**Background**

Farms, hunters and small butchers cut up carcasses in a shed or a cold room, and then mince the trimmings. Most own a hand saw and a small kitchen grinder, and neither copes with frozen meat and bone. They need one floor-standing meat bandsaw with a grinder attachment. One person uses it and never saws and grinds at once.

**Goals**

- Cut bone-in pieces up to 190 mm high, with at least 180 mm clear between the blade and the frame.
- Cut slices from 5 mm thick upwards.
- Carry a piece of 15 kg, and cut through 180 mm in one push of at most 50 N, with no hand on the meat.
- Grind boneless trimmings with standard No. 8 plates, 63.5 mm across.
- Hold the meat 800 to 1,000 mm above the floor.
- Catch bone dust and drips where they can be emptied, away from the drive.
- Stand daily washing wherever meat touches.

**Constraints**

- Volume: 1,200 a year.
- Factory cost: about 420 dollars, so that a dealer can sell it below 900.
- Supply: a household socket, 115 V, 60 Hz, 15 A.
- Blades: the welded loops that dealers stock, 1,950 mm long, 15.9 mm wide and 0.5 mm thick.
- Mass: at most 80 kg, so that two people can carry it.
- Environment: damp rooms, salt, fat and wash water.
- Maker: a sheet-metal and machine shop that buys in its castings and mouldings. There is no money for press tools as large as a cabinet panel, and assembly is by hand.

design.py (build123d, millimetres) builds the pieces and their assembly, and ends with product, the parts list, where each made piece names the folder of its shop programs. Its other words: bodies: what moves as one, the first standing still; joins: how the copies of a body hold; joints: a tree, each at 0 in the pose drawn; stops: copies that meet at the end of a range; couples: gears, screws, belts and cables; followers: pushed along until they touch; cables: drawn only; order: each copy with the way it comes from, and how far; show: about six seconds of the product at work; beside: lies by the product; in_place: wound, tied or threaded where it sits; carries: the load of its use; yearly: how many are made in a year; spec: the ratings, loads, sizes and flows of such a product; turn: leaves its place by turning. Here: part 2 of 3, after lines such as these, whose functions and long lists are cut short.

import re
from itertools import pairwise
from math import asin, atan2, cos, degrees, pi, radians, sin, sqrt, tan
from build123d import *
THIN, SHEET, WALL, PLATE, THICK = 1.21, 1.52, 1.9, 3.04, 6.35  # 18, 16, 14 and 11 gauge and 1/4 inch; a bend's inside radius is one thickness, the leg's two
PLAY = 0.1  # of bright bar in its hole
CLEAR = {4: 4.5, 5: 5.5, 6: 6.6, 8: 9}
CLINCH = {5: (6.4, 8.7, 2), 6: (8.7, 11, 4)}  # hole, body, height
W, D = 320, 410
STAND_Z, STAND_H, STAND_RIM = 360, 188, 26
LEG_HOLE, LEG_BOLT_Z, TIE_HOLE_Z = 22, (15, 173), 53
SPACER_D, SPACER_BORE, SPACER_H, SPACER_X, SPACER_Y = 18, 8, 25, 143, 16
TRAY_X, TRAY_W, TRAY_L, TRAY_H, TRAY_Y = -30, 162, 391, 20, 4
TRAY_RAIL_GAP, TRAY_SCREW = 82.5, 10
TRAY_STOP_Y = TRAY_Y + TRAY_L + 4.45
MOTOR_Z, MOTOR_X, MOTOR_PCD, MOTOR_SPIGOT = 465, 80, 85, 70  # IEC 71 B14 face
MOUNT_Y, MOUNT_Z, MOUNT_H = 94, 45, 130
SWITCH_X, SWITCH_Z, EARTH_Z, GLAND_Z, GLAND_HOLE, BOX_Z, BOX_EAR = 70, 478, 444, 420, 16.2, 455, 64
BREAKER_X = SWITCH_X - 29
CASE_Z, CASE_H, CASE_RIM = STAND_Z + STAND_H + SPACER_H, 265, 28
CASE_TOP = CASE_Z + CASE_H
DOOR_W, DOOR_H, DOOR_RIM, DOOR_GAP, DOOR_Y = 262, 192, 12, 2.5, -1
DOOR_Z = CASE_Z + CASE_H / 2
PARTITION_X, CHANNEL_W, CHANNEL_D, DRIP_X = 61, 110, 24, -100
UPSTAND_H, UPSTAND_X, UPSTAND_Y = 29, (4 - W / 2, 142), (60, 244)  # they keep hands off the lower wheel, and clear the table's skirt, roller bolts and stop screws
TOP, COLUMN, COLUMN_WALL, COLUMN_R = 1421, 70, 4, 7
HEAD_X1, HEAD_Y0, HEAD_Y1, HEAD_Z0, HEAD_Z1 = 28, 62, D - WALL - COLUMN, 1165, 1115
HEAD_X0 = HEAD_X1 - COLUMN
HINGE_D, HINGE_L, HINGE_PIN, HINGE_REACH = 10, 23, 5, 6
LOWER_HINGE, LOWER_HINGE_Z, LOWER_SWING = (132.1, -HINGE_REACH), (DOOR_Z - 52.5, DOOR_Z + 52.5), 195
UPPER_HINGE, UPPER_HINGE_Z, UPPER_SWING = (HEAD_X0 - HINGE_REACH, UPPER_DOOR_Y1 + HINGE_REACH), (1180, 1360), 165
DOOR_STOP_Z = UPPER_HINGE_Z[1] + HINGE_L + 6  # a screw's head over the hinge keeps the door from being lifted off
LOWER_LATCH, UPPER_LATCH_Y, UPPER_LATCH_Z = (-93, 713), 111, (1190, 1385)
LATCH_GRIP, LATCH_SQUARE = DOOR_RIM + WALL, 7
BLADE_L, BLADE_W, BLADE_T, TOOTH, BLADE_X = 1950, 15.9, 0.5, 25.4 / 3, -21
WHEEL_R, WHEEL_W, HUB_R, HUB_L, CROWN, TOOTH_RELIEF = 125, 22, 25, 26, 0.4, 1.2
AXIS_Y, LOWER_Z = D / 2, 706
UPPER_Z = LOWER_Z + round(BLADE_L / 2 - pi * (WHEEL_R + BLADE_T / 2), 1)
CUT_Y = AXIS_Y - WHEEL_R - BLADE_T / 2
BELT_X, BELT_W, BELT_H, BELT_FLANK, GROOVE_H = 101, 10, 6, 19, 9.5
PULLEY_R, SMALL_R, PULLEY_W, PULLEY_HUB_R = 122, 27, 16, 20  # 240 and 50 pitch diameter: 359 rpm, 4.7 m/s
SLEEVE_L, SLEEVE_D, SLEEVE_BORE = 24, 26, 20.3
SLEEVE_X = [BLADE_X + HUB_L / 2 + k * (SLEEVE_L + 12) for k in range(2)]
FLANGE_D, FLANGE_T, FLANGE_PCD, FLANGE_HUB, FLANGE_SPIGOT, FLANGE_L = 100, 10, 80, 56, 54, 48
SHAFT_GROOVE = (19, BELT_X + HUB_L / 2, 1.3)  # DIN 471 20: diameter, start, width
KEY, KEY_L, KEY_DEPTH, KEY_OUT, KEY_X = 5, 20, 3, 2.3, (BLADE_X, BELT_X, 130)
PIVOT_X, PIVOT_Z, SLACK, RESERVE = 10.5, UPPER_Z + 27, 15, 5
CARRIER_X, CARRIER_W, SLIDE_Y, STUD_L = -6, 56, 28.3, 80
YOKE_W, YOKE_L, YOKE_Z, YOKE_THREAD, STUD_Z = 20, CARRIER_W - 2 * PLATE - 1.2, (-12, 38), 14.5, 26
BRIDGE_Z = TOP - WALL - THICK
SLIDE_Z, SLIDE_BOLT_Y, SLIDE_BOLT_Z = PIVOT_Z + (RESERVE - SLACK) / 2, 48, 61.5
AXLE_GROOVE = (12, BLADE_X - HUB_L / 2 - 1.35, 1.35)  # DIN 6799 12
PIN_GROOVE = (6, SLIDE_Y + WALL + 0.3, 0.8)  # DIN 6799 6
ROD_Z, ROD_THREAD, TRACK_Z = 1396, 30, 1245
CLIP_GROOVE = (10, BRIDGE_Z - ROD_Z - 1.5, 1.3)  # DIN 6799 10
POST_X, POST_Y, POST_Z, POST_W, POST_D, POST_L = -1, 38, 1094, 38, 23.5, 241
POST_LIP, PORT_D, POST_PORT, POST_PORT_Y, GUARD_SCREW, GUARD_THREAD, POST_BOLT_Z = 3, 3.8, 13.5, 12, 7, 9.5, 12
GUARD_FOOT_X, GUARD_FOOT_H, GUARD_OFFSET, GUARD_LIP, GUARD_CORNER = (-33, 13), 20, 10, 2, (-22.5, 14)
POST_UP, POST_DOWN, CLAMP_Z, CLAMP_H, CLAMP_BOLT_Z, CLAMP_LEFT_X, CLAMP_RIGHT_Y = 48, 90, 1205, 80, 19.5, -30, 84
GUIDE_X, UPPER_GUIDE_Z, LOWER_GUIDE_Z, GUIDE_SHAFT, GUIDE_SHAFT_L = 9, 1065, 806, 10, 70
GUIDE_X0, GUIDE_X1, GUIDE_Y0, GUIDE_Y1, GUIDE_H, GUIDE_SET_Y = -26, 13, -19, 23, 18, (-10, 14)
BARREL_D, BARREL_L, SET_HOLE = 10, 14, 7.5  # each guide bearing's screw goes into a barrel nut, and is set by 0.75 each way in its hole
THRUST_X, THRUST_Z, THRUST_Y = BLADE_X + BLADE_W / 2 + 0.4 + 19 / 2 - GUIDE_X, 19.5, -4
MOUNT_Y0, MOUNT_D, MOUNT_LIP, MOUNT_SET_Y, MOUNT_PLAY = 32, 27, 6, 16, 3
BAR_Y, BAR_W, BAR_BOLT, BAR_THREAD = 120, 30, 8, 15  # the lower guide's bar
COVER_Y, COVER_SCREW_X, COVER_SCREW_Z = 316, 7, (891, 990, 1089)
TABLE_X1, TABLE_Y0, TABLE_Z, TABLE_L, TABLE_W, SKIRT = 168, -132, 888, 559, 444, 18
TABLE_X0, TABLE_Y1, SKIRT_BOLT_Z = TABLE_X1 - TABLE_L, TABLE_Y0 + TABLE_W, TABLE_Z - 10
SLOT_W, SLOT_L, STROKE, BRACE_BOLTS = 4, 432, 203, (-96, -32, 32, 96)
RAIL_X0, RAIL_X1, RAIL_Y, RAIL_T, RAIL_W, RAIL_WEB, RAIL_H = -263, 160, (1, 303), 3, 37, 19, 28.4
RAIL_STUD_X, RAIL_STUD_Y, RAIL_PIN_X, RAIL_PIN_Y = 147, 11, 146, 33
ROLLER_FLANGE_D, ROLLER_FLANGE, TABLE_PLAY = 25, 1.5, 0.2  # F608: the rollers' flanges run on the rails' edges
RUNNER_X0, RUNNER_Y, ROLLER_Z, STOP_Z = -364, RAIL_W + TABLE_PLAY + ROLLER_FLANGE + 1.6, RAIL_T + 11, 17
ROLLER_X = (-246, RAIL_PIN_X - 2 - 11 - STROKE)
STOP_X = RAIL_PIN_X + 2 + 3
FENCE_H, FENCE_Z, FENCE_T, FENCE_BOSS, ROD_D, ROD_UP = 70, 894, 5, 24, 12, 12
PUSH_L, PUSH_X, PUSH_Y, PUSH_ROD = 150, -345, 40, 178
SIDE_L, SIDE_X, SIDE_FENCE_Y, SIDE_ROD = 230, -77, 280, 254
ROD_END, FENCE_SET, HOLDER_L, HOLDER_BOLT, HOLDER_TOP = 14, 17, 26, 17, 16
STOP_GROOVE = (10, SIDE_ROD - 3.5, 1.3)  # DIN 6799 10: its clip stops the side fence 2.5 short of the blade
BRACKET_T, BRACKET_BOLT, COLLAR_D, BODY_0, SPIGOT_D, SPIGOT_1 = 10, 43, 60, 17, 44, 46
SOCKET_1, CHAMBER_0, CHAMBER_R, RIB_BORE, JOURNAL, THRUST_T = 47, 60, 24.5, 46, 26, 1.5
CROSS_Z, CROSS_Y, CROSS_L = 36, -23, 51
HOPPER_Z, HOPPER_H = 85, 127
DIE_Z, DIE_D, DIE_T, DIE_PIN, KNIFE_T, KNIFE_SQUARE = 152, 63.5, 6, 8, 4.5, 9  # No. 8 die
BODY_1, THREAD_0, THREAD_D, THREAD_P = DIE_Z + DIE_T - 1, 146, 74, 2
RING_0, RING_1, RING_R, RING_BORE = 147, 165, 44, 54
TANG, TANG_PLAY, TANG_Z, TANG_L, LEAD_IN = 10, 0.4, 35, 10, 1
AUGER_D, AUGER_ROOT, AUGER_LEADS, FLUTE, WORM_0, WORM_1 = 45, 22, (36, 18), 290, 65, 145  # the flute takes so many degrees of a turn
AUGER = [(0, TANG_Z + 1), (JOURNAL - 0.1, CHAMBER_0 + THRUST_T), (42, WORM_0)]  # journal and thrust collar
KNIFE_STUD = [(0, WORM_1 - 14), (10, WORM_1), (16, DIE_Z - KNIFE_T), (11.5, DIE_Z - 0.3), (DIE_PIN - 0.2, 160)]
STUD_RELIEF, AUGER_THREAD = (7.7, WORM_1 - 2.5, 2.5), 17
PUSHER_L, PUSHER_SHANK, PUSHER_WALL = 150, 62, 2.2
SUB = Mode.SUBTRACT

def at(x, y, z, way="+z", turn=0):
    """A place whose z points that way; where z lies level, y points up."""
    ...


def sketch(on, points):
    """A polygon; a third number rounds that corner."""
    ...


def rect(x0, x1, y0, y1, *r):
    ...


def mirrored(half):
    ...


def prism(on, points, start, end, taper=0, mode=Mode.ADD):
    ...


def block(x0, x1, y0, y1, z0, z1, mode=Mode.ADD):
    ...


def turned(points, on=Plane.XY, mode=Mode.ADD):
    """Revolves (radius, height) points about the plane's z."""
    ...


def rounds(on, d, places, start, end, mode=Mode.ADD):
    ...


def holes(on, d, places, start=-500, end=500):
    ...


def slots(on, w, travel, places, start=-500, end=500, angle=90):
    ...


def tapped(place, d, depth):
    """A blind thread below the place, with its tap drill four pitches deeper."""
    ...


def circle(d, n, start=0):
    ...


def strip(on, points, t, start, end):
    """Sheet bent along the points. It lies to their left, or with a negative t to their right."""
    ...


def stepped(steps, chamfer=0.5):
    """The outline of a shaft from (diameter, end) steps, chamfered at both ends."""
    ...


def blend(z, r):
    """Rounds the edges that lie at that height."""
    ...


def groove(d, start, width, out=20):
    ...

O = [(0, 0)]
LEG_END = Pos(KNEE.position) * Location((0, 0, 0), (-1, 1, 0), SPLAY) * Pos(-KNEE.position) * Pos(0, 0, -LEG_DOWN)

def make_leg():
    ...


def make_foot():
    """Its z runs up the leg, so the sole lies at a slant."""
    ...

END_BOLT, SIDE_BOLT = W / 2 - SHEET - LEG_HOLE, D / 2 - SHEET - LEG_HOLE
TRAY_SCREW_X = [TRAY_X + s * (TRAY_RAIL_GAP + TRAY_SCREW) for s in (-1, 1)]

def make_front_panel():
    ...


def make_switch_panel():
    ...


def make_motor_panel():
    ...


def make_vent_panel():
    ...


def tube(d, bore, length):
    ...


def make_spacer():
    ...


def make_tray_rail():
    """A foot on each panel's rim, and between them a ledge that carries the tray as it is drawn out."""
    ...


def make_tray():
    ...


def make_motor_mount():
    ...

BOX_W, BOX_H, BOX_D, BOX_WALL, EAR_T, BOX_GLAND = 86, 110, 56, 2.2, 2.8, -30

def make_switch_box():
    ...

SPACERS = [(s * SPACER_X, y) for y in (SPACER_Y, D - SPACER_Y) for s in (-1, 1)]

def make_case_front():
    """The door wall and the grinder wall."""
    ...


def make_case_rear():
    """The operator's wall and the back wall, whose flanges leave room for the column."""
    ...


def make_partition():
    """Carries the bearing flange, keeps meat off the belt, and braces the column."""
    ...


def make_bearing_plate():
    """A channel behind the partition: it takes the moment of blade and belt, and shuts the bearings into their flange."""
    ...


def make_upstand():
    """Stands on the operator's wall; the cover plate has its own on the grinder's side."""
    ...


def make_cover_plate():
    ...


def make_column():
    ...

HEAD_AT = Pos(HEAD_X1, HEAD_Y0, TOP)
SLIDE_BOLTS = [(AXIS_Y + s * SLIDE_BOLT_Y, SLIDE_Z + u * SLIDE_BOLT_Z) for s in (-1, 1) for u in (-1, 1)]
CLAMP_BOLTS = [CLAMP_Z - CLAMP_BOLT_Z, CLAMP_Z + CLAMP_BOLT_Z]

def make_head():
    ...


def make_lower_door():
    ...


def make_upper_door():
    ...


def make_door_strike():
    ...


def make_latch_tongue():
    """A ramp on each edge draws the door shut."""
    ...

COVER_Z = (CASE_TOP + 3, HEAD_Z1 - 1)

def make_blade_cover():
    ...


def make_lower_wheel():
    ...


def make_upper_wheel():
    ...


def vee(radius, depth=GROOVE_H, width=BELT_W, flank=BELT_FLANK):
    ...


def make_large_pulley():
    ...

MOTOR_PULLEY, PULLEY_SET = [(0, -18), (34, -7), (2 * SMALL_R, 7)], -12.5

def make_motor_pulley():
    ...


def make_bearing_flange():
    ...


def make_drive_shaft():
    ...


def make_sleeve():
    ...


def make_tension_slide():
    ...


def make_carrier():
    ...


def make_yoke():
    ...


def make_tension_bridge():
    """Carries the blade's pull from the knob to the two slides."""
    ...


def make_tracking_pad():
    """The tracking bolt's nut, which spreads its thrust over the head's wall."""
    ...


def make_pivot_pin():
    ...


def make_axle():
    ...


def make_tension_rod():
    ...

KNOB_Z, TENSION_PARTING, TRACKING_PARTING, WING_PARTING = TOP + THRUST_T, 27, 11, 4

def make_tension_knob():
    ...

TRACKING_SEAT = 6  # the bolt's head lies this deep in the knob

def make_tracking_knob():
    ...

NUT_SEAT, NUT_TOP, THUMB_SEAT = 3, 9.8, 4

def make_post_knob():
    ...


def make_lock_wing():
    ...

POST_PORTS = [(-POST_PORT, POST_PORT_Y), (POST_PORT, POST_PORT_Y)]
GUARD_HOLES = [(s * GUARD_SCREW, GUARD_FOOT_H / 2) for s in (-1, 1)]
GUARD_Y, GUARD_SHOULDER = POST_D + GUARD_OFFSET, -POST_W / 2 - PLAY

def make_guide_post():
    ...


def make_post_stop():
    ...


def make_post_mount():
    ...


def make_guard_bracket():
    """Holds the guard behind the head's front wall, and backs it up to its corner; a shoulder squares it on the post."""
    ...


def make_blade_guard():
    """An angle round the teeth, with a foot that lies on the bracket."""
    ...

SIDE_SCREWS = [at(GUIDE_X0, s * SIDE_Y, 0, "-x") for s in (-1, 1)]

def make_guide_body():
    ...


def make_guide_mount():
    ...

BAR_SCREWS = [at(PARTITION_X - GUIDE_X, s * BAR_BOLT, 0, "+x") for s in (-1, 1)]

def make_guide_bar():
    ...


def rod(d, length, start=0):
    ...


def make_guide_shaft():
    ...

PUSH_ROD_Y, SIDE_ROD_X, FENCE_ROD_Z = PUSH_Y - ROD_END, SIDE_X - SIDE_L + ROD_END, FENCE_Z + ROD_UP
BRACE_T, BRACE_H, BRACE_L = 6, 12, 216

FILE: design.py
def make_brace():
    with BuildPart() as p:
        block(-BRACE_L / 2, BRACE_L / 2, -BRACE_H / 2, BRACE_H / 2, -BRACE_T, 0)
        holes(Plane.XY, 6, [(y, 0) for y in BRACE_BOLTS])
    return p.part

def rail_section(side):
    web = RAIL_WEB + RAIL_T
    points = [(0, 0), (RAIL_W, 0), (RAIL_W, RAIL_T), (web, RAIL_T, 0.5), (web, RAIL_H - RAIL_T, 0.5), (RAIL_W, RAIL_H - RAIL_T), (RAIL_W, RAIL_H),
              (RAIL_WEB, RAIL_H, 1), (RAIL_WEB, RAIL_T, 1), (0, RAIL_T)]
    return [(side * p[0], *p[1:]) for p in points]


def rail(side):
    with BuildPart() as p:
        prism(Plane.YZ, rail_section(side), RAIL_X0, RAIL_X1)
        holes(Plane.XY, SET_HOLE, [(s * RAIL_STUD_X, side * RAIL_STUD_Y) for s in (-1, 1)])  # room to set the rail to the rollers
        holes(Plane.XY, 4, [(RAIL_PIN_X, side * RAIL_PIN_Y)])
    return p.part


def make_front_rail():
    return rail(1)


def make_rear_rail():
    return rail(-1)


RAILS = [(1, Pos(0, RAIL_Y[0], CASE_TOP)), (-1, Pos(0, RAIL_Y[1], CASE_TOP + SHEET))]  # the rear rail lies on the cover plate


def runner(side, place):
    """It shares its rail's origin, and is spot welded under the table."""
    with BuildPart() as p:
        y, top = side * (RUNNER_Y + WALL), TABLE_Z - SHEET - place.position.Z
        strip(Plane.YZ, [(y, 5), (y, top), (y - side * 22, top)], side * WALL, RUNNER_X0, RAIL_X1)
        holes(Plane.XZ, 8.2, [(x, ROLLER_Z) for x in ROLLER_X])
        holes(Plane.XZ, 8, [(STOP_X, STOP_Z)])
    return p.part


def make_front_runner():
    return runner(*RAILS[0])


def make_rear_runner():
    return runner(*RAILS[1])


GLIDE_X, GLIDE_Z, GLIDE_STEM = 32, 16, 4
PUSH_FENCE, SIDE_FENCE = (PUSH_L, ROD_END, 3), (SIDE_L, SIDE_L - ROD_END, 4)


def fence_casting(length, rod_x, bays):
    """The face is at z = 0; ribs, foot and boss stand on the back."""
    prism(Plane.XY, rect(0, length, 0, FENCE_H, 4), 0, 11, taper=2)
    pitch = (length - 6) / bays
    for k in range(bays):
        prism(Plane.XY, rect(5.5 + k * pitch, 0.5 + (k + 1) * pitch, 9, FENCE_H - 5.5, 4), FENCE_T, 11, -4, SUB)
    blend(FENCE_T, 2.5)
    prism(Plane.XY, rect(1, length - 1, 0, 7, 2.5), 0, 22, taper=2)
    prism(Plane.XY, rect(rod_x - 12, rod_x + 12, 0, 28, 5), 0, FENCE_BOSS, taper=2)


def fence(length, rod_x, bays):
    with BuildPart() as p:
        fence_casting(length, rod_x, bays)
        holes(Plane.XY, ROD_D + PLAY, [(rod_x, ROD_UP)], FENCE_T, FENCE_BOSS)
        holes(Plane.XZ, 6, [(rod_x, FENCE_SET)], -30, -ROD_UP)
        holes(Plane.XZ, GLIDE_STEM, [(GLIDE_X, GLIDE_Z), (length - GLIDE_X, GLIDE_Z)])
    return p.part


def make_pushing_fence():
    return fence(*PUSH_FENCE)


def make_side_fence():
    return fence(*SIDE_FENCE)


def make_short_rod():
    return rod(ROD_D, PUSH_ROD)


def make_long_rod():
    with BuildPart() as p:
        add(rod(ROD_D, SIDE_ROD))
        groove(*STOP_GROOVE)
    return p.part


HOLDER_Y = SKIRT_BOLT_Z - FENCE_ROD_Z
HOLDER_SECTION = mirrored([(25, HOLDER_Y - 7.5, 2), (25, HOLDER_Y + 8, 3), (11, HOLDER_Y + 8, 4), (11, HOLDER_TOP, 5)])


def make_rod_holder():
    with BuildPart() as p:
        prism(Plane.XY, HOLDER_SECTION, 0, HOLDER_L)
        holes(Plane.XY, ROD_D + PLAY, O)
        holes(Plane.XY, CLEAR[6], [(s * HOLDER_BOLT, HOLDER_Y) for s in (-1, 1)])
        holes(Plane.XZ, 6, [(0, HOLDER_L / 2)], -HOLDER_TOP, 0)
    return p.part


# ---------------------------------------------------------------- grinder
BRACKET = [(0, 1), (COLLAR_D, BODY_0), (SPIGOT_D - 0.15, SPIGOT_1)]
BRACKET_BORE = [(39.98, 12), (33, 13), (JOURNAL + 2, SPIGOT_1)]  # a 6203 bearing
BRACKET_OUTLINE = mirrored([(9, -56, 10), (37, 0, 34), (9, 56, 10)])
CROSS_NOTCH = (CROSS_Y + 4.2, 8.4)


def make_grinder_bracket():
    with BuildPart() as p:
        prism(Plane.XY, BRACKET_OUTLINE, 0, BRACKET_T, taper=2)
        turned(stepped(BRACKET))
        for d, z in BRACKET_BORE:
            holes(Plane.XY, d, O, 0, z)
        holes(Plane.XY, CLEAR[8], [(0, s * BRACKET_BOLT) for s in (-1, 1)])
        block(-30, 30, -30, CROSS_NOTCH[0], CROSS_Z - CROSS_NOTCH[1] / 2, CROSS_Z + CROSS_NOTCH[1] / 2, SUB)
    return p.part


HOPPER = Plane((0, 0, HOPPER_Z), (1, 0, 0), (0, 1, 0))
HOPPER_OUT = [(0, 0), (24.5, 0), (33.5, 87, 12), (55, 110, 14), (57, HOPPER_H, 1.5), (0, HOPPER_H)]
HOPPER_IN = [(0, 0), (19.5, 0), (28.8, 89, 16), (50.4, 112, 10), (52.4, HOPPER_H), (0, HOPPER_H)]
BODY_RELIEF = (THREAD_D - 3, THREAD_0 - 3, 3)
BARREL = [(0, BODY_0), (28.5, BODY_0), (31.5, 134, 8), (THREAD_D / 2, 140), (THREAD_D / 2, BODY_1 - 1.5), (THREAD_D / 2 - 1.5, BODY_1), (0, BODY_1)]
CHAMBER = [(0, CHAMBER_0 + 2), (CHAMBER_R, CHAMBER_0 + 2, 3), (CHAMBER_R, BODY_1), (0, BODY_1)]
MOUTH = [(DIE_D / 2 + 0.15, BODY_1), (DIE_D / 2 + 0.15, DIE_Z - 1), (30, DIE_Z - 1), (30, 146), (CHAMBER_R, 140.5)]
DIE_KEY = at(0, -DIE_D / 2 + 2.5, DIE_Z + 1.5, "-y")


def body_outside():
    turned(BARREL)
    turned(HOPPER_OUT, HOPPER)
    fillet(edges().filter_by(GeomType.BSPLINE), 5)
    turned([(0, -CROSS_L / 2), (8.5, -CROSS_L / 2), (9.5, 0), (8.5, CROSS_L / 2), (0, CROSS_L / 2)], Plane((0, CROSS_Y, CROSS_Z), (0, 1, 0), (1, 0, 0)))


def body_inside():
    with BuildPart() as p:
        turned(CHAMBER)
        for x in (-1, 1):  # ribs that keep the meat from turning with the auger
            prism(Plane.XY, [(x * 21, -1.5), (x * 26, -4), (x * 26, 4), (x * 21, 1.5)], CHAMBER_0, 138, mode=SUB)
        turned(HOPPER_IN, HOPPER)
    return p.part


def make_grinder_body():
    room = body_inside()
    with BuildPart() as p:
        body_outside()
        add(room, mode=SUB)
        groove(*BODY_RELIEF, THREAD_D / 2)
        turned([(0, BODY_1), *MOUTH, (0, MOUTH[-1][1])], mode=SUB)
        holes(Plane.XY, RIB_BORE, O, CHAMBER_0, BODY_1)
        holes(Plane.XY, SPIGOT_D, O, BODY_0, SOCKET_1)
        holes(Plane.XY, JOURNAL, O, SOCKET_1, CHAMBER_0)
        holes(Plane.YZ, 8.2, [(CROSS_Y, CROSS_Z)])
        holes(Plane(DIE_KEY), 3, O, 0, 10)
    return p.part


def worm(end=WORM_1):
    """Left-handed, so that it feeds toward the die while the blade runs down. The flute is round, and its lead closes to half to pack the meat."""
    (first, last), steps, blunt = AUGER_LEADS, 60, WORM_1 - 2
    turns = 2 * (blunt - WORM_0) / (first + last)
    with BuildSketch() as section:
        with BuildLine():
            flute = Spline([Vector(AUGER_ROOT / 2 + (AUGER_D - AUGER_ROOT) / 2 * abs(k / 8) ** 3, 0).rotate(Axis.Z, FLUTE * k / 16) for k in range(-8, 9)])
            ThreePointArc(flute @ 1, (-AUGER_D / 2, 0), flute @ 0)
        make_face()
    loft([at(0, 0, WORM_0 + turns * u * (first + (last - first) * u / 2), turn=-360 * turns * u) * section.face() for u in (k / steps for k in range(steps + 1))])
    extrude(at(0, 0, blunt, turn=-360 * turns) * section.face(), end - blunt, dir=(0, 0, 1))


def make_auger():
    """The drive slot lies behind the part of the journal that runs in the body."""
    y, start = TANG / 2, AUGER[0][1]
    with BuildPart() as p:
        worm()
        turned([*stepped(AUGER)[:-3], (AUGER[-1][0] / 2, WORM_0), (0, WORM_0)])
        prism(Plane.YZ, mirrored([(y + LEAD_IN, start), (y, start + LEAD_IN), (y, start + TANG_L)]), -15, 15, mode=SUB)
        tapped(Pos(0, 0, WORM_1), 10, AUGER_THREAD)
    return p.part


def make_knife_stud():
    """The knife's drag screws it tighter into the auger."""
    with BuildPart() as p:
        turned(stepped(KNIFE_STUD, 1))
        groove(*STUD_RELIEF)
        for turn in range(0, 360, 90):
            prism(Plane(Rot(0, 0, turn)), rect(KNIFE_SQUARE / 2 - 0.05, 10, -10, 10), DIE_Z - KNIFE_T, DIE_Z, mode=SUB)
    return p.part


KNIFE_R, KNIFE_ARM, KNIFE_HUB, BEVEL = 28, 9, 11, 55


def knife_blank():
    with BuildSketch() as s:
        Circle(KNIFE_HUB)
        for turn in (0, 90):
            Rectangle(2 * KNIFE_R, KNIFE_ARM, rotation=turn)
        Rectangle(KNIFE_SQUARE + 0.2, KNIFE_SQUARE + 0.2, mode=SUB)
        fillet(s.vertices(), 0.8)
    extrude(s.sketch, KNIFE_T)


def make_knife():
    """It cuts with its face at z = 0, which runs on the die."""
    with BuildPart() as p:
        knife_blank()
        for turn in range(0, 360, 90):
            side, y = Plane(Rot(0, 0, turn) * Plane.YZ.location), -KNIFE_ARM / 2
            prism(side, [(y, 0), (y + KNIFE_T / tan(radians(BEVEL)), KNIFE_T), (y, KNIFE_T)], KNIFE_HUB + 1, KNIFE_R, mode=SUB)
    return p.part


DIE_HOLE, DIE_HOLES = 4.5, circle(26, 12) + circle(38, 18) + circle(50, 24, 7.5)


def die_blank():
    rounds(Plane.XY, DIE_D, O, 0, DIE_T)
    slots(Plane.XY, 4.6, 2, [(0, -DIE_D / 2)])

def make_die():
    with BuildPart() as p:
        die_blank()
        holes(Plane.XY, DIE_PIN, O)
        holes(Plane.XY, DIE_HOLE, DIE_HOLES)
    return p.part


RING_LIP = DIE_Z + DIE_T
RING_RELIEF = (THREAD_D + 0.6, RING_LIP - 3, 3)


def ring_outside():
    turned([(0, RING_0), (RING_R, RING_0), (RING_R - 0.6, RING_1 - 3, 3), (RING_R - 7, RING_1), (0, RING_1)])
    for x, y in circle(2 * RING_R + 9, 14):
        turned([(0, RING_0), (7, RING_0), (7.7, RING_1), (0, RING_1)], Plane((x, y, 0)), SUB)

def make_lock_ring():
    with BuildPart() as p:
        ring_outside()
        holes(Plane.XY, THREAD_D, O, RING_0, RING_LIP)
        holes(Plane.XY, RING_RELIEF[0], O, RING_RELIEF[1], RING_LIP)
        holes(Plane.XY, RING_BORE, O)
    return p.part


def make_pusher():
    """Its shoulder lands in the hopper's funnel with the tip 5 above the auger."""
    t, step = PUSHER_WALL, PUSHER_L - PUSHER_SHANK
    with BuildPart() as p:
        turned([(0, 0), (35, 0), (35, t), (32.5, t, 1.2), (31, step, 3), (26, step, 1), (20.5, PUSHER_L, 3.5), (0, PUSHER_L)])
        turned([(0, 0), (32.5 - t, 0), (31 - t, step - t, 1), (26.2 - t, step - t, 3), (20.7 - t, PUSHER_L - t, 1.3), (0, PUSHER_L - t)], mode=SUB)
    return p.part


# ---------------------------------------------------------------- bought parts
HEXAGON = {4: (7, 2.8, 3.2), 5: (8, 3.5, 4.7), 6: (10, 4, 5.2), 8: (13, 5.3, 6.8), 12: (18, 7.5, 10.8), 14: (21, 8.8, 12.8), 16: (24, 10, 8), 22: (27, 0, 4)}  # flats, head, nut


def hexagon(flats, z0, z1, mode=Mode.ADD):
    prism(Plane.XY, circle(flats / cos(pi / 6), 6), z0, z1, mode=mode)


def bolt(d, length):
    with BuildPart() as p:
        flats, head, _ = HEXAGON[d]
        hexagon(flats, 0, head)
        turned([(0, 0), (flats, 0), (flats / 2, head), (0, head)], mode=Mode.INTERSECT)
        turned([(0, 0), (d / 2, 0), (d / 2, 0.6 - length), (d / 2 - 0.6, -length), (0, -length)])
    return p.part


def nut(d, height=None):
    with BuildPart() as p:
        hexagon(HEXAGON[d][0], 0, height or HEXAGON[d][2])
        holes(Plane.XY, d, O)
    return p.part


def lock_nut(d):
    with BuildPart() as p:
        flats, _, height = HEXAGON[d]
        hexagon(flats, 0, height)
        turned([(0, height), (0.47 * flats, height), (0.4 * flats, height + max(1.8, 0.3 * d)), (0, height + max(1.8, 0.3 * d))])
        holes(Plane.XY, d, O)
    return p.part


def dome_nut(d):
    with BuildPart() as p:
        r = HEXAGON[d][0] * 0.475
        hexagon(HEXAGON[d][0], 0, 0.8 * d)
        turned([(0, 0), (r, 0), (r, 2 * d, r - 0.2), (0, 2 * d)])
        holes(Plane.XY, d, O, 0, 1.2 * d)
    return p.part


def cap_screw(d, length):
    with BuildPart() as p:
        rounds(Plane.XY, {5: 8.5, 6: 10}[d], O, 0, d)
        hexagon(d - 1, 0.45 * d, d, SUB)
        rounds(Plane.XY, d, O, -length, 0)
    return p.part


def pan_screw(d, length):
    with BuildPart() as p:
        r, h = {4: (4, 3.1), 4.8: (4.55, 4), 5: (4.75, 3.7)}[d]
        turned([(0, -length), (d / 2, -length), (d / 2, 0), (r, 0), (r, h, 0.6 * h), (0, h)])
        block(-r / 2, r / 2, -0.5, 0.5, h / 2, h, SUB)
        block(-0.5, 0.5, -r / 2, r / 2, h / 2, h, SUB)
    return p.part


def set_screw(length):
    with BuildPart() as p:
        turned([(0, 0), (3, 0), (3, 0.6 - length), (2.4, -length), (0, -length)])
        hexagon(3, -3, 0, SUB)
    return p.part


def washer(d):
    return tube(*{6: (12, 6.4, 1.6), 8: (16, 8.4, 1.6), 14: (28, 15, 2.5)}[d])


TOOTHED = {4: 0.5, 5: 0.6, 6: 0.7, 8: 0.8}  # pressed flat


def lock_washer(d):
    return tube(*{4: (8, 4.3), 5: (10, 5.3), 6: (11, 6.4), 8: (15, 8.4)}[d], TOOTHED[d])


def clinch_nut(d):
    with BuildPart() as p:
        shank, body, h = CLINCH[d]
        turned([(d / 2, -0.9), (shank / 2, -0.9), (shank / 2, 0), (body / 2, 0), (body / 2, h), (d / 2, h)])
    return p.part


WELD_NUT = 4.25


def make_weld_nut():
    with BuildPart() as p:
        hexagon(11, 0, WELD_NUT)
        rounds(Plane.XY, 7.9, O, -0.75, 0)
        holes(Plane.XY, 6, O)
    return p.part


def e_clip(d, outside, t):
    with BuildPart() as p:
        turned(rect(d / 2, outside / 2, 0, t))
        prism(Plane.XY, [(0, -0.42 * d), (outside, -0.42 * d), (outside, 0.42 * d), (0, 0.42 * d)], 0, t, mode=SUB)
    return p.part


def make_circlip():
    with BuildPart() as p:
        lugs = [(11.5, -3), (11.5, 3)]
        turned(rect(SHAFT_GROOVE[0] / 2, 12.1, 0, 1.2))
        rounds(Plane.XY, 4, lugs, 0, 1.2)
        holes(Plane.XY, 2, lugs)
        block(0, 15, -1.2, 1.2, 0, 1.2, SUB)
    return p.part


BEARINGS = {"626": (6, 19, 6), "608": (8, 22, 7), "6004": (20, 42, 12), "6202": (15, 35, 11), "6203": (17, 40, 12)}


def inner_ring(name):
    with BuildPart() as p:
        d, outside, w = BEARINGS[name]
        r = d * 0.34 + outside * 0.16
        turned([(d / 2, 0, 0.5), (r, 0), (r, w), (d / 2, w, 0.5)])
        turned(rect(d / 2, r + 1, w / 2 - 1, w / 2 + 1))
    return p.part


def outer_ring(name):
    with BuildPart() as p:
        d, outside, w = BEARINGS[name]
        r0, r1, r2 = d * 0.34 + outside * 0.16 + 0.03, d * 0.12 + outside * 0.38, outside / 2
        turned([(r0, 0.3), (r1, 0.3), (r1, 0), (r2, 0, 0.4), (r2, w, 0.4), (r1, w), (r1, w - 0.3), (r0, w - 0.3)])
        turned(rect(0, r0 + 1, w / 2 - 1.03, w / 2 + 1.03), mode=SUB)
    return p.part


def make_roller_outer():
    with BuildPart() as p:
        add(outer_ring("608"))
        turned(rect(10, ROLLER_FLANGE_D / 2, 0, ROLLER_FLANGE))
    return p.part


def make_barrel_nut():
    with BuildPart() as p:
        turned(stepped([(0, -BARREL_L / 2), (BARREL_D, BARREL_L / 2)]))
        holes(Plane.YZ, 6, O)
        block(-6, 6, -0.6, 0.6, BARREL_L / 2 - 1.5, BARREL_L / 2, SUB)
    return p.part


def knuckle(z0, z1):
    """Half a weld-on hinge: a drop section whose back, at +y, is welded."""
    rounds(Plane.XY, HINGE_D, O, z0, z1)
    prism(Plane.XY, mirrored([(3.5, 3.5), (1.5, HINGE_REACH)]), z0, z1)


def make_column_cap():
    with BuildPart() as p:
        r = COLUMN / 2
        prism(Plane.XY, rect(-r, r, -r, r, COLUMN_R), 0, 3, taper=25)
        r += 0.04 - COLUMN_WALL
        prism(Plane.XY, rect(2 - r, r - 2, 2 - r, r - 2, 2), 0, -16)
        for z in (-5, -10, -15):
            prism(Plane.XY, rect(-r, r, -r, r, 3.2), z, z + 1)
        prism(Plane.XY, rect(4 - r, r - 4, 4 - r, r - 4, 1), 0, -16, mode=SUB)
    return p.part


def make_hinge_pin():
    with BuildPart() as p:
        knuckle(-HINGE_L, 0)
        rounds(Plane.XY, HINGE_PIN - 0.1, O, 0, 14)
    return p.part


def make_hinge_socket():
    with BuildPart() as p:
        knuckle(0, HINGE_L)
        holes(Plane.XY, HINGE_PIN, O, 0, 16)
    return p.part


def make_key():
    with BuildPart() as p:
        with BuildSketch(Plane.YZ):
            SlotOverall(KEY_L, KEY, rotation=90)
        extrude(amount=KEY)
    return p.part


def make_blade():
    """The teeth face the operator and point down where they cut; their set is left out"""
    run, r = UPPER_Z - LOWER_Z, WHEEL_R + BLADE_T / 2
    with BuildPart() as p:
        with BuildSketch(Plane.XY.offset(-BLADE_W / 2)), Locations((0, run / 2)):
            SlotCenterToCenter(run, 2 * r + BLADE_T, rotation=90)
            SlotCenterToCenter(run, 2 * WHEEL_R, rotation=90, mode=SUB)
        extrude(amount=BLADE_W)
        gullet = Solid.extrude(sketch(Plane.YZ.offset(-1), [(0.3, -BLADE_W / 2 - 0.1), (TOOTH * 0.95, -BLADE_W / 2 - 0.1), (0, 2.6 - BLADE_W / 2)]).face(), (2, 0, 0))
        n, m = int(run / TOOTH), int(pi * r / TOOTH)
        half = [Pos(r, k * run / n) for k in range(n)] + [Pos(0, run) * Rot(0, 0, 180 * k / m) * Pos(r, 0) for k in range(m)]
        add([turn * place * gullet for turn in (Pos(), Pos(0, run) * Rot(0, 0, 180)) for place in half], mode=SUB)
    return p.part


def make_belt():
    with BuildPart() as p:
        run = LOWER_Z - MOTOR_Z
        lean = degrees(asin((PULLEY_R - SMALL_R) / run))
        for y, radius, start, arc in ((0, SMALL_R, 180 + lean, 180 - 2 * lean), (run, PULLEY_R, -lean, 180 + 2 * lean)):
            section = sketch(Plane(Pos(0, y) * Rot(0, 0, start) * Plane.XZ.location), vee(radius, BELT_H))
            revolve(section, Axis((0, y, 0), (0, 0, 1)), arc)
            extrude(section, run * cos(radians(lean)), dir=(sin(radians(start)), -cos(radians(start)), 0))
    return p.part


def make_motor():
    with BuildPart() as p:
        turned([(7.5, 2.5), (MOTOR_SPIGOT / 2, 2.5), (MOTOR_SPIGOT / 2, 0), (52.5, 0), (52.5, -14), (68, -20, 4), (68, -165), (71, -165), (71, -222, 16), (0, -222), (0, -30), (7.5, -30)])
        prism(Plane.YZ, rect(-40, 40, -130, -40, 5), 55, 100)  # terminal box with the run capacitor
        holes(Plane.XY, 6, circle(MOTOR_PCD, 4, 45), -12, 0)
    return p.part


def make_motor_shaft():
    with BuildPart() as p:
        turned(stepped([(0, -29.9), (14.9, 0), (13.98, 30)]))
        slots(Plane.YZ, KEY, KEY_L - KEY, [(0, 16)], 4, 8)
    return p.part


def make_latch_housing():
    with BuildPart() as p:
        turned([(6.05, 0.6 - LATCH_GRIP), (11, 0.6 - LATCH_GRIP), (11, 0), (15, 0), (14, 5, 2), (6.05, 7)])
        for s in (-1, 1):
            block(-11, 11, s * 10, s * 12, -LATCH_GRIP, 0, SUB)
    return p.part


def make_latch_spindle():
    with BuildPart() as p:
        turned([(0, -LATCH_GRIP), (6, -LATCH_GRIP), (6, 14, 1), (0, 14)])
        s = LATCH_SQUARE / 2
        block(-s, s, -s, s, -LATCH_GRIP - PLATE + 0.2, -LATCH_GRIP)
        block(-7, 7, -1, 1, 11, 14, SUB)
        holes(Plane.XY, 5, O, -20, -5)
    return p.part


def make_switch():
    with BuildPart() as p:
        prism(Plane.XY, rect(-16, 16, -26, 26, 3), 0, 4)
        block(-11, 11, -20, 20, -24, 0)
        for s in (-1, 1):
            prism(Plane.YZ, [(s * 20, -SHEET), (s * 20.5, -SHEET), (s * 20, -8)], -5, 5)
            for x in (-6, 6):
                block(x - 3.15, x + 3.15, s * 10 - 0.4, s * 10 + 0.4, -33, -24)
        block(-8.2, 8.2, -16, 16, -8, 4, SUB)
    return p.part


def make_switch_paddle():
    with BuildPart() as p:
        prism(Plane.YZ, [(-12, -2), (12, -2), (12, 7), (4, 16, 2), (-12, 7)], -8.15, 8.15)
    return p.part


def make_breaker():
    with BuildPart() as p:
        block(-7, 7, -14.5, 14.5, -30, 0)
        turned([(0, 0), (6, 0), (6, 10), (4, 10), (4, 15, 1), (0, 15)])
        for y in (-8, 8):
            block(-3.15, 3.15, y - 0.4, y + 0.4, -39, -30)
    return p.part


def make_gland():
    with BuildPart() as p:
        turned([(0, -8), (8, -8), (8, 0), (7.6, 0), (7.6, 5.5), (10.6, 5.5), (10.6, 25, 5), (0, 25)])
        hexagon(19, 0, 3.5)
        holes(Plane.XY, 8, O)
    return p.part


def make_plug():  # NEMA 5-15P
    with BuildPart() as p:
        prism(Plane.XY, rect(-13, 13, -12, 12, 5), 0, 38)
        for x in (-6.35, 6.35):
            block(x - 0.75, x + 0.75, 1, 7.35, -16, 0)
        rounds(Plane.XY, 4.75, [(0, -7.7)], -21, 0)
    return p.part


def make_glide():
    with BuildPart() as p:
        turned([(0, 9), (1.2, 9), (2.6, 6.1), (GLIDE_STEM / 2, 6.1), (GLIDE_STEM / 2, 0), (6, 0), (5, -6.2), (0, -6.2)])
    return p.part


# ---------------------------------------------------------------- places
CORNERS = [Pos(x * (W / 2 - SHEET), D / 2 + y * (D / 2 - SHEET), STAND_Z) * Rot(0, 0, 90 * k) for k, (x, y) in enumerate([(-1, -1), (1, -1), (1, 1), (-1, 1)])]
PANELS = [Pos(x, y, STAND_Z) * Rot(0, 0, 90 * k) for k, (x, y) in enumerate([(0, 0), (W / 2, D / 2), (0, D), (-W / 2, D / 2)])]
LEG_BOLTS = [(on * at(s * (END_BOLT, SIDE_BOLT)[k % 2], SHEET, z, "-y"), PLATE if k == 1 else SHEET) for k, on in enumerate(PANELS) for s in (-1, 1) for z in LEG_BOLT_Z]
STAND_TOP, MOTOR_PANEL_X = STAND_Z + STAND_H, W / 2 - SHEET + PLATE
TRAY_SCREWS = [(x, y) for x in TRAY_SCREW_X for y in (SPACER_Y, D - SPACER_Y)]
MOTOR, ROTOR = at(MOTOR_X, AXIS_Y, MOTOR_Z, "+x"), at(BELT_X, AXIS_Y, MOTOR_Z, "+x", 90)
MOUNT_BOLTS = [(AXIS_Y + s * MOUNT_Y, MOTOR_Z + u * MOUNT_Z) for s in (-1, 1) for u in (-1, 1)]
BOX = at(SWITCH_X, D - SHEET, BOX_Z, "-y")
GLANDS = [(at(SWITCH_X, D, GLAND_Z, "+y"), SHEET), (BOX * Pos(0, BOX_GLAND, BOX_D), BOX_WALL)]
PLUG, PUSHER = at(158, 510, 12, "-y"), Pos(-45, 490, 0)
CASE, POST = Pos(0, 0, CASE_Z), Pos(POST_X, POST_Y, POST_Z)
HINGES = [Pos(*LOWER_HINGE, z) for z in LOWER_HINGE_Z] + [Pos(*UPPER_HINGE, z) for z in UPPER_HINGE_Z]
SOCKET_TURN = 27  # its back lies on the rounded edge of the lower door
LATCHES = [at(LOWER_LATCH[0], DOOR_Y, LOWER_LATCH[1], "-y", 180)] + [at(HEAD_X0 - DOOR_RIM, UPPER_LATCH_Y, z, "-x") for z in UPPER_LATCH_Z]
PIVOT, TRACK = Pos(PIVOT_X, AXIS_Y, PIVOT_Z), at(CARRIER_X + PLATE + 60, AXIS_Y, TRACK_Z, "+x")
LOCK_WING, POST_KNOB = at(HEAD_X1 + 1.6, AXIS_Y, TRACK_Z, "+x", 90), at(POST_X, POST_Y - SHEET, CLAMP_Z, "-y", 56)
CLAMP_SCREWS = [at(CLAMP_LEFT_X, HEAD_Y0, z, "-y") for z in CLAMP_BOLTS] + [at(HEAD_X1, CLAMP_RIGHT_Y, z, "+x") for z in CLAMP_BOLTS]
COVER_SCREWS = [at(COVER_SCREW_X, HEAD_Y1 - THIN, z, "-y") for z in COVER_SCREW_Z]
GUARD_SEATS = [POST * at(x, GUARD_Y + SHEET, z, "+y") for x, z in GUARD_HOLES + [GUARD_CORNER]]
BRACE_SCREWS = [at(TABLE_X1, CUT_Y + y, SKIRT_BOLT_Z, "+x") for y in BRACE_BOLTS]
GUIDES = [Pos(GUIDE_X, CUT_Y, z) for z in (UPPER_GUIDE_Z, LOWER_GUIDE_Z)]
GUIDE_WHEELS = [on * place for on in GUIDES for place in (*SIDE_SCREWS, at(THRUST_X, THRUST_Y, THRUST_Z, "+y"))]
GUIDE_MOUNT, GUIDE_BAR = Pos(GUIDE_X, MOUNT_Y0, UPPER_GUIDE_Z), Pos(GUIDE_X, BAR_Y, LOWER_GUIDE_Z)
SET_SCREW_R = GUIDE_SHAFT / 2 + 8
ROLLERS = [on * at(x, side * RUNNER_Y, ROLLER_Z, "-y" if side > 0 else "+y") for side, on in RAILS for x in ROLLER_X]
STOPS = [on * at(STOP_X, side * (RUNNER_Y + WALL), STOP_Z, "+y" if side > 0 else "-y") for side, on in RAILS]
FENCES = [at(PUSH_X, PUSH_Y, FENCE_Z, "-x"), at(SIDE_X, SIDE_FENCE_Y, FENCE_Z, "+y")]
FENCE_RODS = [FENCES[0] * Pos(ROD_END, ROD_UP), FENCES[1] * Pos(SIDE_L - ROD_END, ROD_UP)]
HOLDERS = [at(TABLE_X0, PUSH_ROD_Y, FENCE_ROD_Z, "-x"), at(SIDE_ROD_X, TABLE_Y1, FENCE_ROD_Z, "+y")]
HOLDER_BOLTS = [on * Pos(s * HOLDER_BOLT, HOLDER_Y) for on in HOLDERS for s in (-1, 1)]
THUMBS = [on * at(0, ROD_D / 2 + 20, HOLDER_L / 2, "+y") for on in HOLDERS]
GRINDER = at(W / 2, AXIS_Y, LOWER_Z, "+x")
BRACKET_BOLTS = [GRINDER * Pos(0, s * BRACKET_BOLT) for s in (-1, 1)]
FLANGE_AT = at(PARTITION_X, AXIS_Y, LOWER_Z, "+x")
CROSS = GRINDER * at(CROSS_L / 2, CROSS_Y, CROSS_Z, "+x")


def up(z):
    return Pos(0, 0, z)


def under(z):
    """So far below a place, facing the other way."""
    return at(0, 0, -z, "-z")


def drive(x):
    return at(x, AXIS_Y, LOWER_Z, "+x")


def idler(x):
    return at(x, AXIS_Y, UPPER_Z, "+x")


def each(shape, places):
    return [place * shape for place in places]


if __name__ == "__main__":
    bolt_6x12, bolt_8x16, bolt_8x25, nut_6, nut_8, washer_8 = bolt(6, 12), bolt(8, 16), bolt(8, 25), nut(6), nut(8), washer(8)
    lock_6, lock_8, toothed_6, clinch_6, pan_5x8, set_6x8, key = lock_nut(6), lock_nut(8), lock_washer(6), clinch_nut(6), pan_screw(5, 8), set_screw(8), make_key()
    toothed_4, toothed_5 = lock_washer(4), lock_washer(5)
    assembly = Compound(children=[
        *each(make_leg(), CORNERS),  # Leg

        *each(make_foot(), [on * LEG_END for on in CORNERS]),  # Foot
        PANELS[0] * make_front_panel(),  # Front panel
        PANELS[1] * make_motor_panel(),  # Motor panel
        PANELS[2] * make_switch_panel(),  # Switch panel
        PANELS[3] * make_vent_panel(),  # Vent panel
        *each(bolt_8x16, [on * up(t) for on, t in LEG_BOLTS]),  # Leg bolt
        *each(lock_8, [on * under(WALL) * Rot(0, 0, 90) for on, _ in LEG_BOLTS]),  # Leg nut

        *each(clinch_6, [at(x, y, STAND_TOP - SHEET, "-z") for x, y in SPACERS]),  # Spacer nut
        *each(make_spacer(), [Pos(x, y, STAND_TOP) for x, y in SPACERS]),  # Spacer
        *each(toothed_6, [Pos(x, y, CASE_Z + WALL) for x, y in SPACERS]),  # Spacer washer
        *each(bolt(6, 35), [Pos(x, y, CASE_Z + WALL + TOOTHED[6]) for x, y in SPACERS]),  # Spacer bolt
        *each(clinch_nut(5), [at(x, y, STAND_TOP - SHEET, "-z") for x, y in TRAY_SCREWS + [(TRAY_X, TRAY_STOP_Y)]]),  # Tray rail nut
        *each(make_tray_rail(), [at(TRAY_X + s * TRAY_RAIL_GAP, D / 2, STAND_TOP, turn=90 - 90 * s) for s in (-1, 1)]),  # Tray rail
        *each(toothed_5, [Pos(x, y, STAND_TOP + SHEET) for x, y in TRAY_SCREWS]),  # Tray rail washer
        *each(pan_5x8, [Pos(x, y, STAND_TOP + SHEET + TOOTHED[5]) for x, y in TRAY_SCREWS]),  # Tray rail screw
        Pos(TRAY_X, TRAY_STOP_Y, STAND_TOP) * toothed_5,  # Tray stop washer
        Pos(TRAY_X, TRAY_STOP_Y, STAND_TOP + TOOTHED[5]) * cap_screw(5, 8),  # Tray stop screw
        Pos(TRAY_X, TRAY_Y, STAND_TOP) * make_tray(),  # Tray
        MOTOR * make_motor_mount(),  # Motor mount
        MOTOR * make_motor(),  # Motor
        MOTOR * Rot(0, 0, 90) * make_motor_shaft(),  # Motor shaft
        *each(toothed_6, [MOTOR * Pos(x, y, PLATE) for x, y in circle(MOTOR_PCD, 4, 45)]),  # Motor washer
        *each(bolt_6x12, [MOTOR * Pos(x, y, PLATE + TOOTHED[6]) for x, y in circle(MOTOR_PCD, 4, 45)]),  # Motor bolt
        *each(bolt_8x16, [at(W / 2 - SHEET - PLATE - TOOTHED[8], y, z, "-x") for y, z in MOUNT_BOLTS]),  # Mount bolt
        *each(lock_washer(8), [at(W / 2 - SHEET - PLATE, y, z, "-x") for y, z in MOUNT_BOLTS]),  # Mount lock washer
        *each(washer_8, [at(MOTOR_PANEL_X, y, z, "+x") for y, z in MOUNT_BOLTS]),  # Mount washer
        *each(dome_nut(8), [at(MOTOR_PANEL_X + 1.6, y, z, "+x") for y, z in MOUNT_BOLTS]),  # Mount nut
        MOTOR * Rot(0, 0, 90) * Pos(4, 0, 16) * key,  # Motor key
        ROTOR * make_motor_pulley(),  # Motor pulley
        ROTOR * at(4 + KEY + 8, 0, PULLEY_SET, "+x") * set_6x8,  # Pulley set screw
        at(BELT_X, AXIS_Y, MOTOR_Z, "+x") * make_belt(),  # Belt
        at(SWITCH_X, D, SWITCH_Z, "+y") * make_switch(),  # Switch
        at(SWITCH_X, D, SWITCH_Z, "+y") * make_switch_paddle(),  # Switch paddle
        at(BREAKER_X, D - SHEET, SWITCH_Z, "+y") * make_breaker(),  # Breaker
        at(BREAKER_X, D, SWITCH_Z, "+y") * nut(12, 6),  # Breaker nut
        BOX * make_switch_box(),  # Switch box
        *each(pan_screw(4, 10), [BOX * Pos(0, s * BOX_EAR) * under(SHEET) for s in (-1, 1)]),  # Box screw
        *each(lock_nut(4), [BOX * Pos(0, s * BOX_EAR, EAR_T) for s in (-1, 1)]),  # Box nut
        at(SWITCH_X, D, EARTH_Z, "-y") * rod(4, 12),  # Earth stud
        at(SWITCH_X, D - SHEET, EARTH_Z, "-y") * toothed_4,  # Earth washer
        at(SWITCH_X, D - SHEET - TOOTHED[4], EARTH_Z, "-y") * nut(4),  # Earth nut
        *each(make_gland(), [on for on, _ in GLANDS]),  # Gland
        *each(nut(16), [on * under(t) for on, t in GLANDS]),  # Gland nut
        PLUG * make_plug(),  # Plug
        CASE * make_case_front(),  # Case front
        CASE * make_case_rear(),  # Case rear
        Pos(PARTITION_X, 0, CASE_Z) * make_partition(),  # Partition
        Pos(PARTITION_X + PLATE, AXIS_Y, CASE_Z) * make_bearing_plate(),  # Bearing plate
        Pos(-DOOR_W / 2 - DOOR_GAP, WALL, LOWER_LATCH[1]) * make_door_strike(),  # Door strike
        Pos(HEAD_X1 - COLUMN / 2, HEAD_Y1 + COLUMN / 2, CASE_Z) * make_column(),  # Column
        Pos(HEAD_X1 - COLUMN / 2, HEAD_Y1 + COLUMN / 2, TOP) * make_column_cap(),  # Column cap
        HEAD_AT * make_head(),  # Head
        *each(make_hinge_pin(), [on * Rot(0, 0, turn) for on, turn in zip(HINGES, (0, 0, -90, -90))]),  # Hinge pin
        *each(make_hinge_socket(), [on * Rot(0, 0, turn) for on, turn in zip(HINGES, (SOCKET_TURN, SOCKET_TURN, 180, 180))]),  # Hinge socket
        Pos(0, DOOR_Y, DOOR_Z) * make_lower_door(),  # Lower door
        Pos(HEAD_X0 - DOOR_RIM, HEAD_Y0, TOP) * make_upper_door(),  # Upper door
        at(HEAD_X0, UPPER_HINGE[1], DOOR_STOP_Z, "-x") * cap_screw(5, 8),  # Door stop screw
        *each(make_latch_housing(), LATCHES),  # Latch housing
        *each(make_latch_spindle(), LATCHES),  # Latch spindle
        *each(nut(22), [on * under(SHEET) for on in LATCHES]),  # Latch nut
        *each(make_latch_tongue(), [on * under(LATCH_GRIP) for on in LATCHES]),  # Latch tongue
        *each(pan_5x8, [on * under(LATCH_GRIP + PLATE) for on in LATCHES]),  # Latch screw
        Pos(UPSTAND_X[0], 0, CASE_TOP) * make_upstand(),  # Upstand
        up(CASE_TOP) * make_cover_plate(),  # Cover plate
        Pos(0, HEAD_Y1, COVER_Z[0]) * make_blade_cover(),  # Blade cover
        *each(toothed_4, COVER_SCREWS),  # Blade cover washer
        *each(pan_screw(4, 8), [on * up(TOOTHED[4]) for on in COVER_SCREWS]),  # Blade cover screw
        FLANGE_AT * make_bearing_flange(),  # Bearing flange
        *each(bolt(8, 30), [FLANGE_AT * Pos(x, y) * under(FLANGE_T) for x, y in circle(FLANGE_PCD, 4, 45)]),  # Flange bolt
        *each(lock_8, [FLANGE_AT * Pos(x, y, 2 * PLATE) for x, y in circle(FLANGE_PCD, 4, 45)]),  # Flange nut
        *each(outer_ring("6004"), [drive(x + SLEEVE_L) for x in SLEEVE_X]),  # Shaft bearing outer
        *each(inner_ring("6004"), [drive(x + SLEEVE_L) for x in SLEEVE_X]),  # Shaft bearing inner
        *each(make_sleeve(), map(drive, SLEEVE_X)),  # Sleeve
        drive(0) * make_drive_shaft(),  # Drive shaft
        *each(key, [drive(x) * Pos(10 - KEY_DEPTH, 0) for x in KEY_X]),  # Key
        drive(BELT_X) * make_large_pulley(),  # Large pulley
        drive(SHAFT_GROOVE[1] + 0.05) * make_circlip(),  # Pulley clip
        drive(BLADE_X) * make_lower_wheel(),  # Lower wheel
        drive(BLADE_X) * under(HUB_L / 2) * tube(28, 9, 3),  # Wheel washer
        drive(BLADE_X) * under(HUB_L / 2 + 3) * lock_washer(8),  # Wheel lock washer
        drive(BLADE_X) * under(HUB_L / 2 + 3 + TOOTHED[8]) * bolt_8x16,  # Wheel bolt
        drive(BLADE_X) * make_blade(),  # Blade
        *each(make_tension_slide(), [Pos(HEAD_X1 - WALL, AXIS_Y + s * SLIDE_Y, SLIDE_Z) * Rot(90 - 90 * s, 0, 0) for s in (-1, 1)]),  # Tension slide
        *each(bolt_6x12, [at(HEAD_X1, y, z, "+x") for y, z in SLIDE_BOLTS]),  # Slide bolt
        *each(lock_6, [at(HEAD_X1 - 2 * WALL, y, z, "-x") for y, z in SLIDE_BOLTS]),  # Slide nut
        PIVOT * make_carrier(),  # Carrier
        PIVOT * make_yoke(),  # Yoke
        PIVOT * at(0, 0, 0, "+y") * make_pivot_pin(),  # Pivot pin
        *each(e_clip(6, 12, 0.7), [PIVOT * at(0, 0, 0, way, -90) * up(PIN_GROOVE[1] + 0.05) for way in ("-y", "+y")]),  # Pivot clip
        PIVOT * up(STUD_Z + STUD_L) * rod(8, STUD_L, -STUD_L),  # Tension bolt
        PIVOT * up(YOKE_Z[1]) * nut_8,  # Tension nut
        Pos(PIVOT_X, AXIS_Y, BRIDGE_Z) * make_tension_bridge(),  # Tension bridge
        Pos(PIVOT_X, AXIS_Y, TOP) * tube(24, 12.3, THRUST_T),  # Tension washer
        Pos(PIVOT_X, AXIS_Y, ROD_Z) * make_tension_rod(),  # Tension rod
        Pos(PIVOT_X, AXIS_Y, KNOB_Z) * make_tension_knob(),  # Tension knob
        Pos(PIVOT_X, AXIS_Y, ROD_Z + CLIP_GROOVE[1] + 0.05) * e_clip(10, 20, 1.2),  # Tension clip
        idler(0) * make_axle(),  # Axle
        idler(CARRIER_X + PLATE) * washer(14),  # Axle washer
        idler(CARRIER_X + PLATE + 2.5) * lock_nut(14),  # Axle nut
        *each(inner_ring("6202"), [idler(BLADE_X - HUB_L / 2 + z) for z in (0, 12)]),  # Wheel bearing inner
        *each(outer_ring("6202"), [idler(BLADE_X - HUB_L / 2 + z) for z in (0, 12)]),  # Wheel bearing outer
        idler(BLADE_X - HUB_L / 2 + 11) * tube(21, 15.1, 1),  # Bearing shim
        idler(BLADE_X) * make_upper_wheel(),  # Upper wheel
        idler(AXLE_GROOVE[1] + 0.03) * e_clip(12, 23, 1.3),  # Axle clip
        at(HEAD_X1 - WALL, AXIS_Y, TRACK_Z, "-x") * make_tracking_pad(),  # Tracking pad
        TRACK * bolt(6, 60),  # Tracking bolt
        TRACK * up(-TRACKING_SEAT) * make_tracking_knob(),  # Tracking knob
        TRACK * under(TRACKING_SEAT) * nut_6,  # Knob nut
        at(HEAD_X1, AXIS_Y, TRACK_Z, "+x") * washer(6),  # Tracking washer
        LOCK_WING * make_lock_wing(),  # Lock wing
        LOCK_WING * up(NUT_SEAT) * nut_6,  # Lock wing nut
        POST * make_guide_post(),  # Guide post
        POST * up(POST_L) * make_post_stop(),  # Post stop
        *each(pan_screw(4.8, 19), [POST * Pos(x, y, POST_L + WALL) for x, y in POST_PORTS]),  # Post stop screw
        Pos(POST_X, POST_Y, CLAMP_Z) * make_post_mount(),  # Post mount
        *each(clinch_6, [on * under(WALL) for on in CLAMP_SCREWS]),  # Post mount nut
        *each(toothed_6, [on * up(SHEET) for on in CLAMP_SCREWS]),  # Post mount washer
        *each(bolt(6, 10), [on * up(SHEET + TOOTHED[6]) for on in CLAMP_SCREWS]),  # Post mount bolt
        *each(bolt(8, 20), [at(POST_X, POST_Y + POST_LIP, z, "+y", 90) for z in (CLAMP_Z, POST_Z + POST_BOLT_Z)]),  # T-slot bolt
        POST_KNOB * make_post_knob(),  # Post knob
        POST_KNOB * up(NUT_SEAT) * nut_8,  # Post knob nut
        POST * make_guard_bracket(),  # Guard bracket
        POST * make_blade_guard(),  # Blade guard
        *each(toothed_4, GUARD_SEATS),  # Guard washer
        *each(pan_screw(4, 20), [on * up(TOOTHED[4]) for on in GUARD_SEATS[:2]]),  # Guard screw
        GUARD_SEATS[2] * up(TOOTHED[4]) * pan_screw(4, 10),  # Guard corner screw
        GUIDE_MOUNT * make_guide_mount(),  # Guide mount
        at(POST_X, MOUNT_Y0, POST_Z + POST_BOLT_Z, "-y") * washer_8,  # Guide mount washer
        at(POST_X, MOUNT_Y0 - 1.6, POST_Z + POST_BOLT_Z, "-y") * nut_8,  # Guide mount nut
        GUIDE_BAR * make_guide_bar(),  # Guide bar
        *each(toothed_6, [GUIDE_BAR * on * up(PLATE) for on in BAR_SCREWS]),  # Guide bar washer
        *each(bolt(6, 16), [GUIDE_BAR * on * up(PLATE + TOOTHED[6]) for on in BAR_SCREWS]),  # Guide bar bolt
        *each(make_guide_shaft(), [GUIDE_MOUNT * at(0, 0, 0, "+y"), GUIDES[1] * at(0, GUIDE_Y0, 0, "+y")]),  # Guide shaft
        *each(make_guide_body(), GUIDES),  # Guide body
        *each(set_6x8, [on * at(SET_SCREW_R, y, 0, "+x") for on, y in [(on, y) for on in GUIDES for y in GUIDE_SET_Y] + [(GUIDE_MOUNT, MOUNT_SET_Y)]] + [GUIDE_BAR * at(-SET_SCREW_R, 0, 0, "-x")]),  # Guide set screw
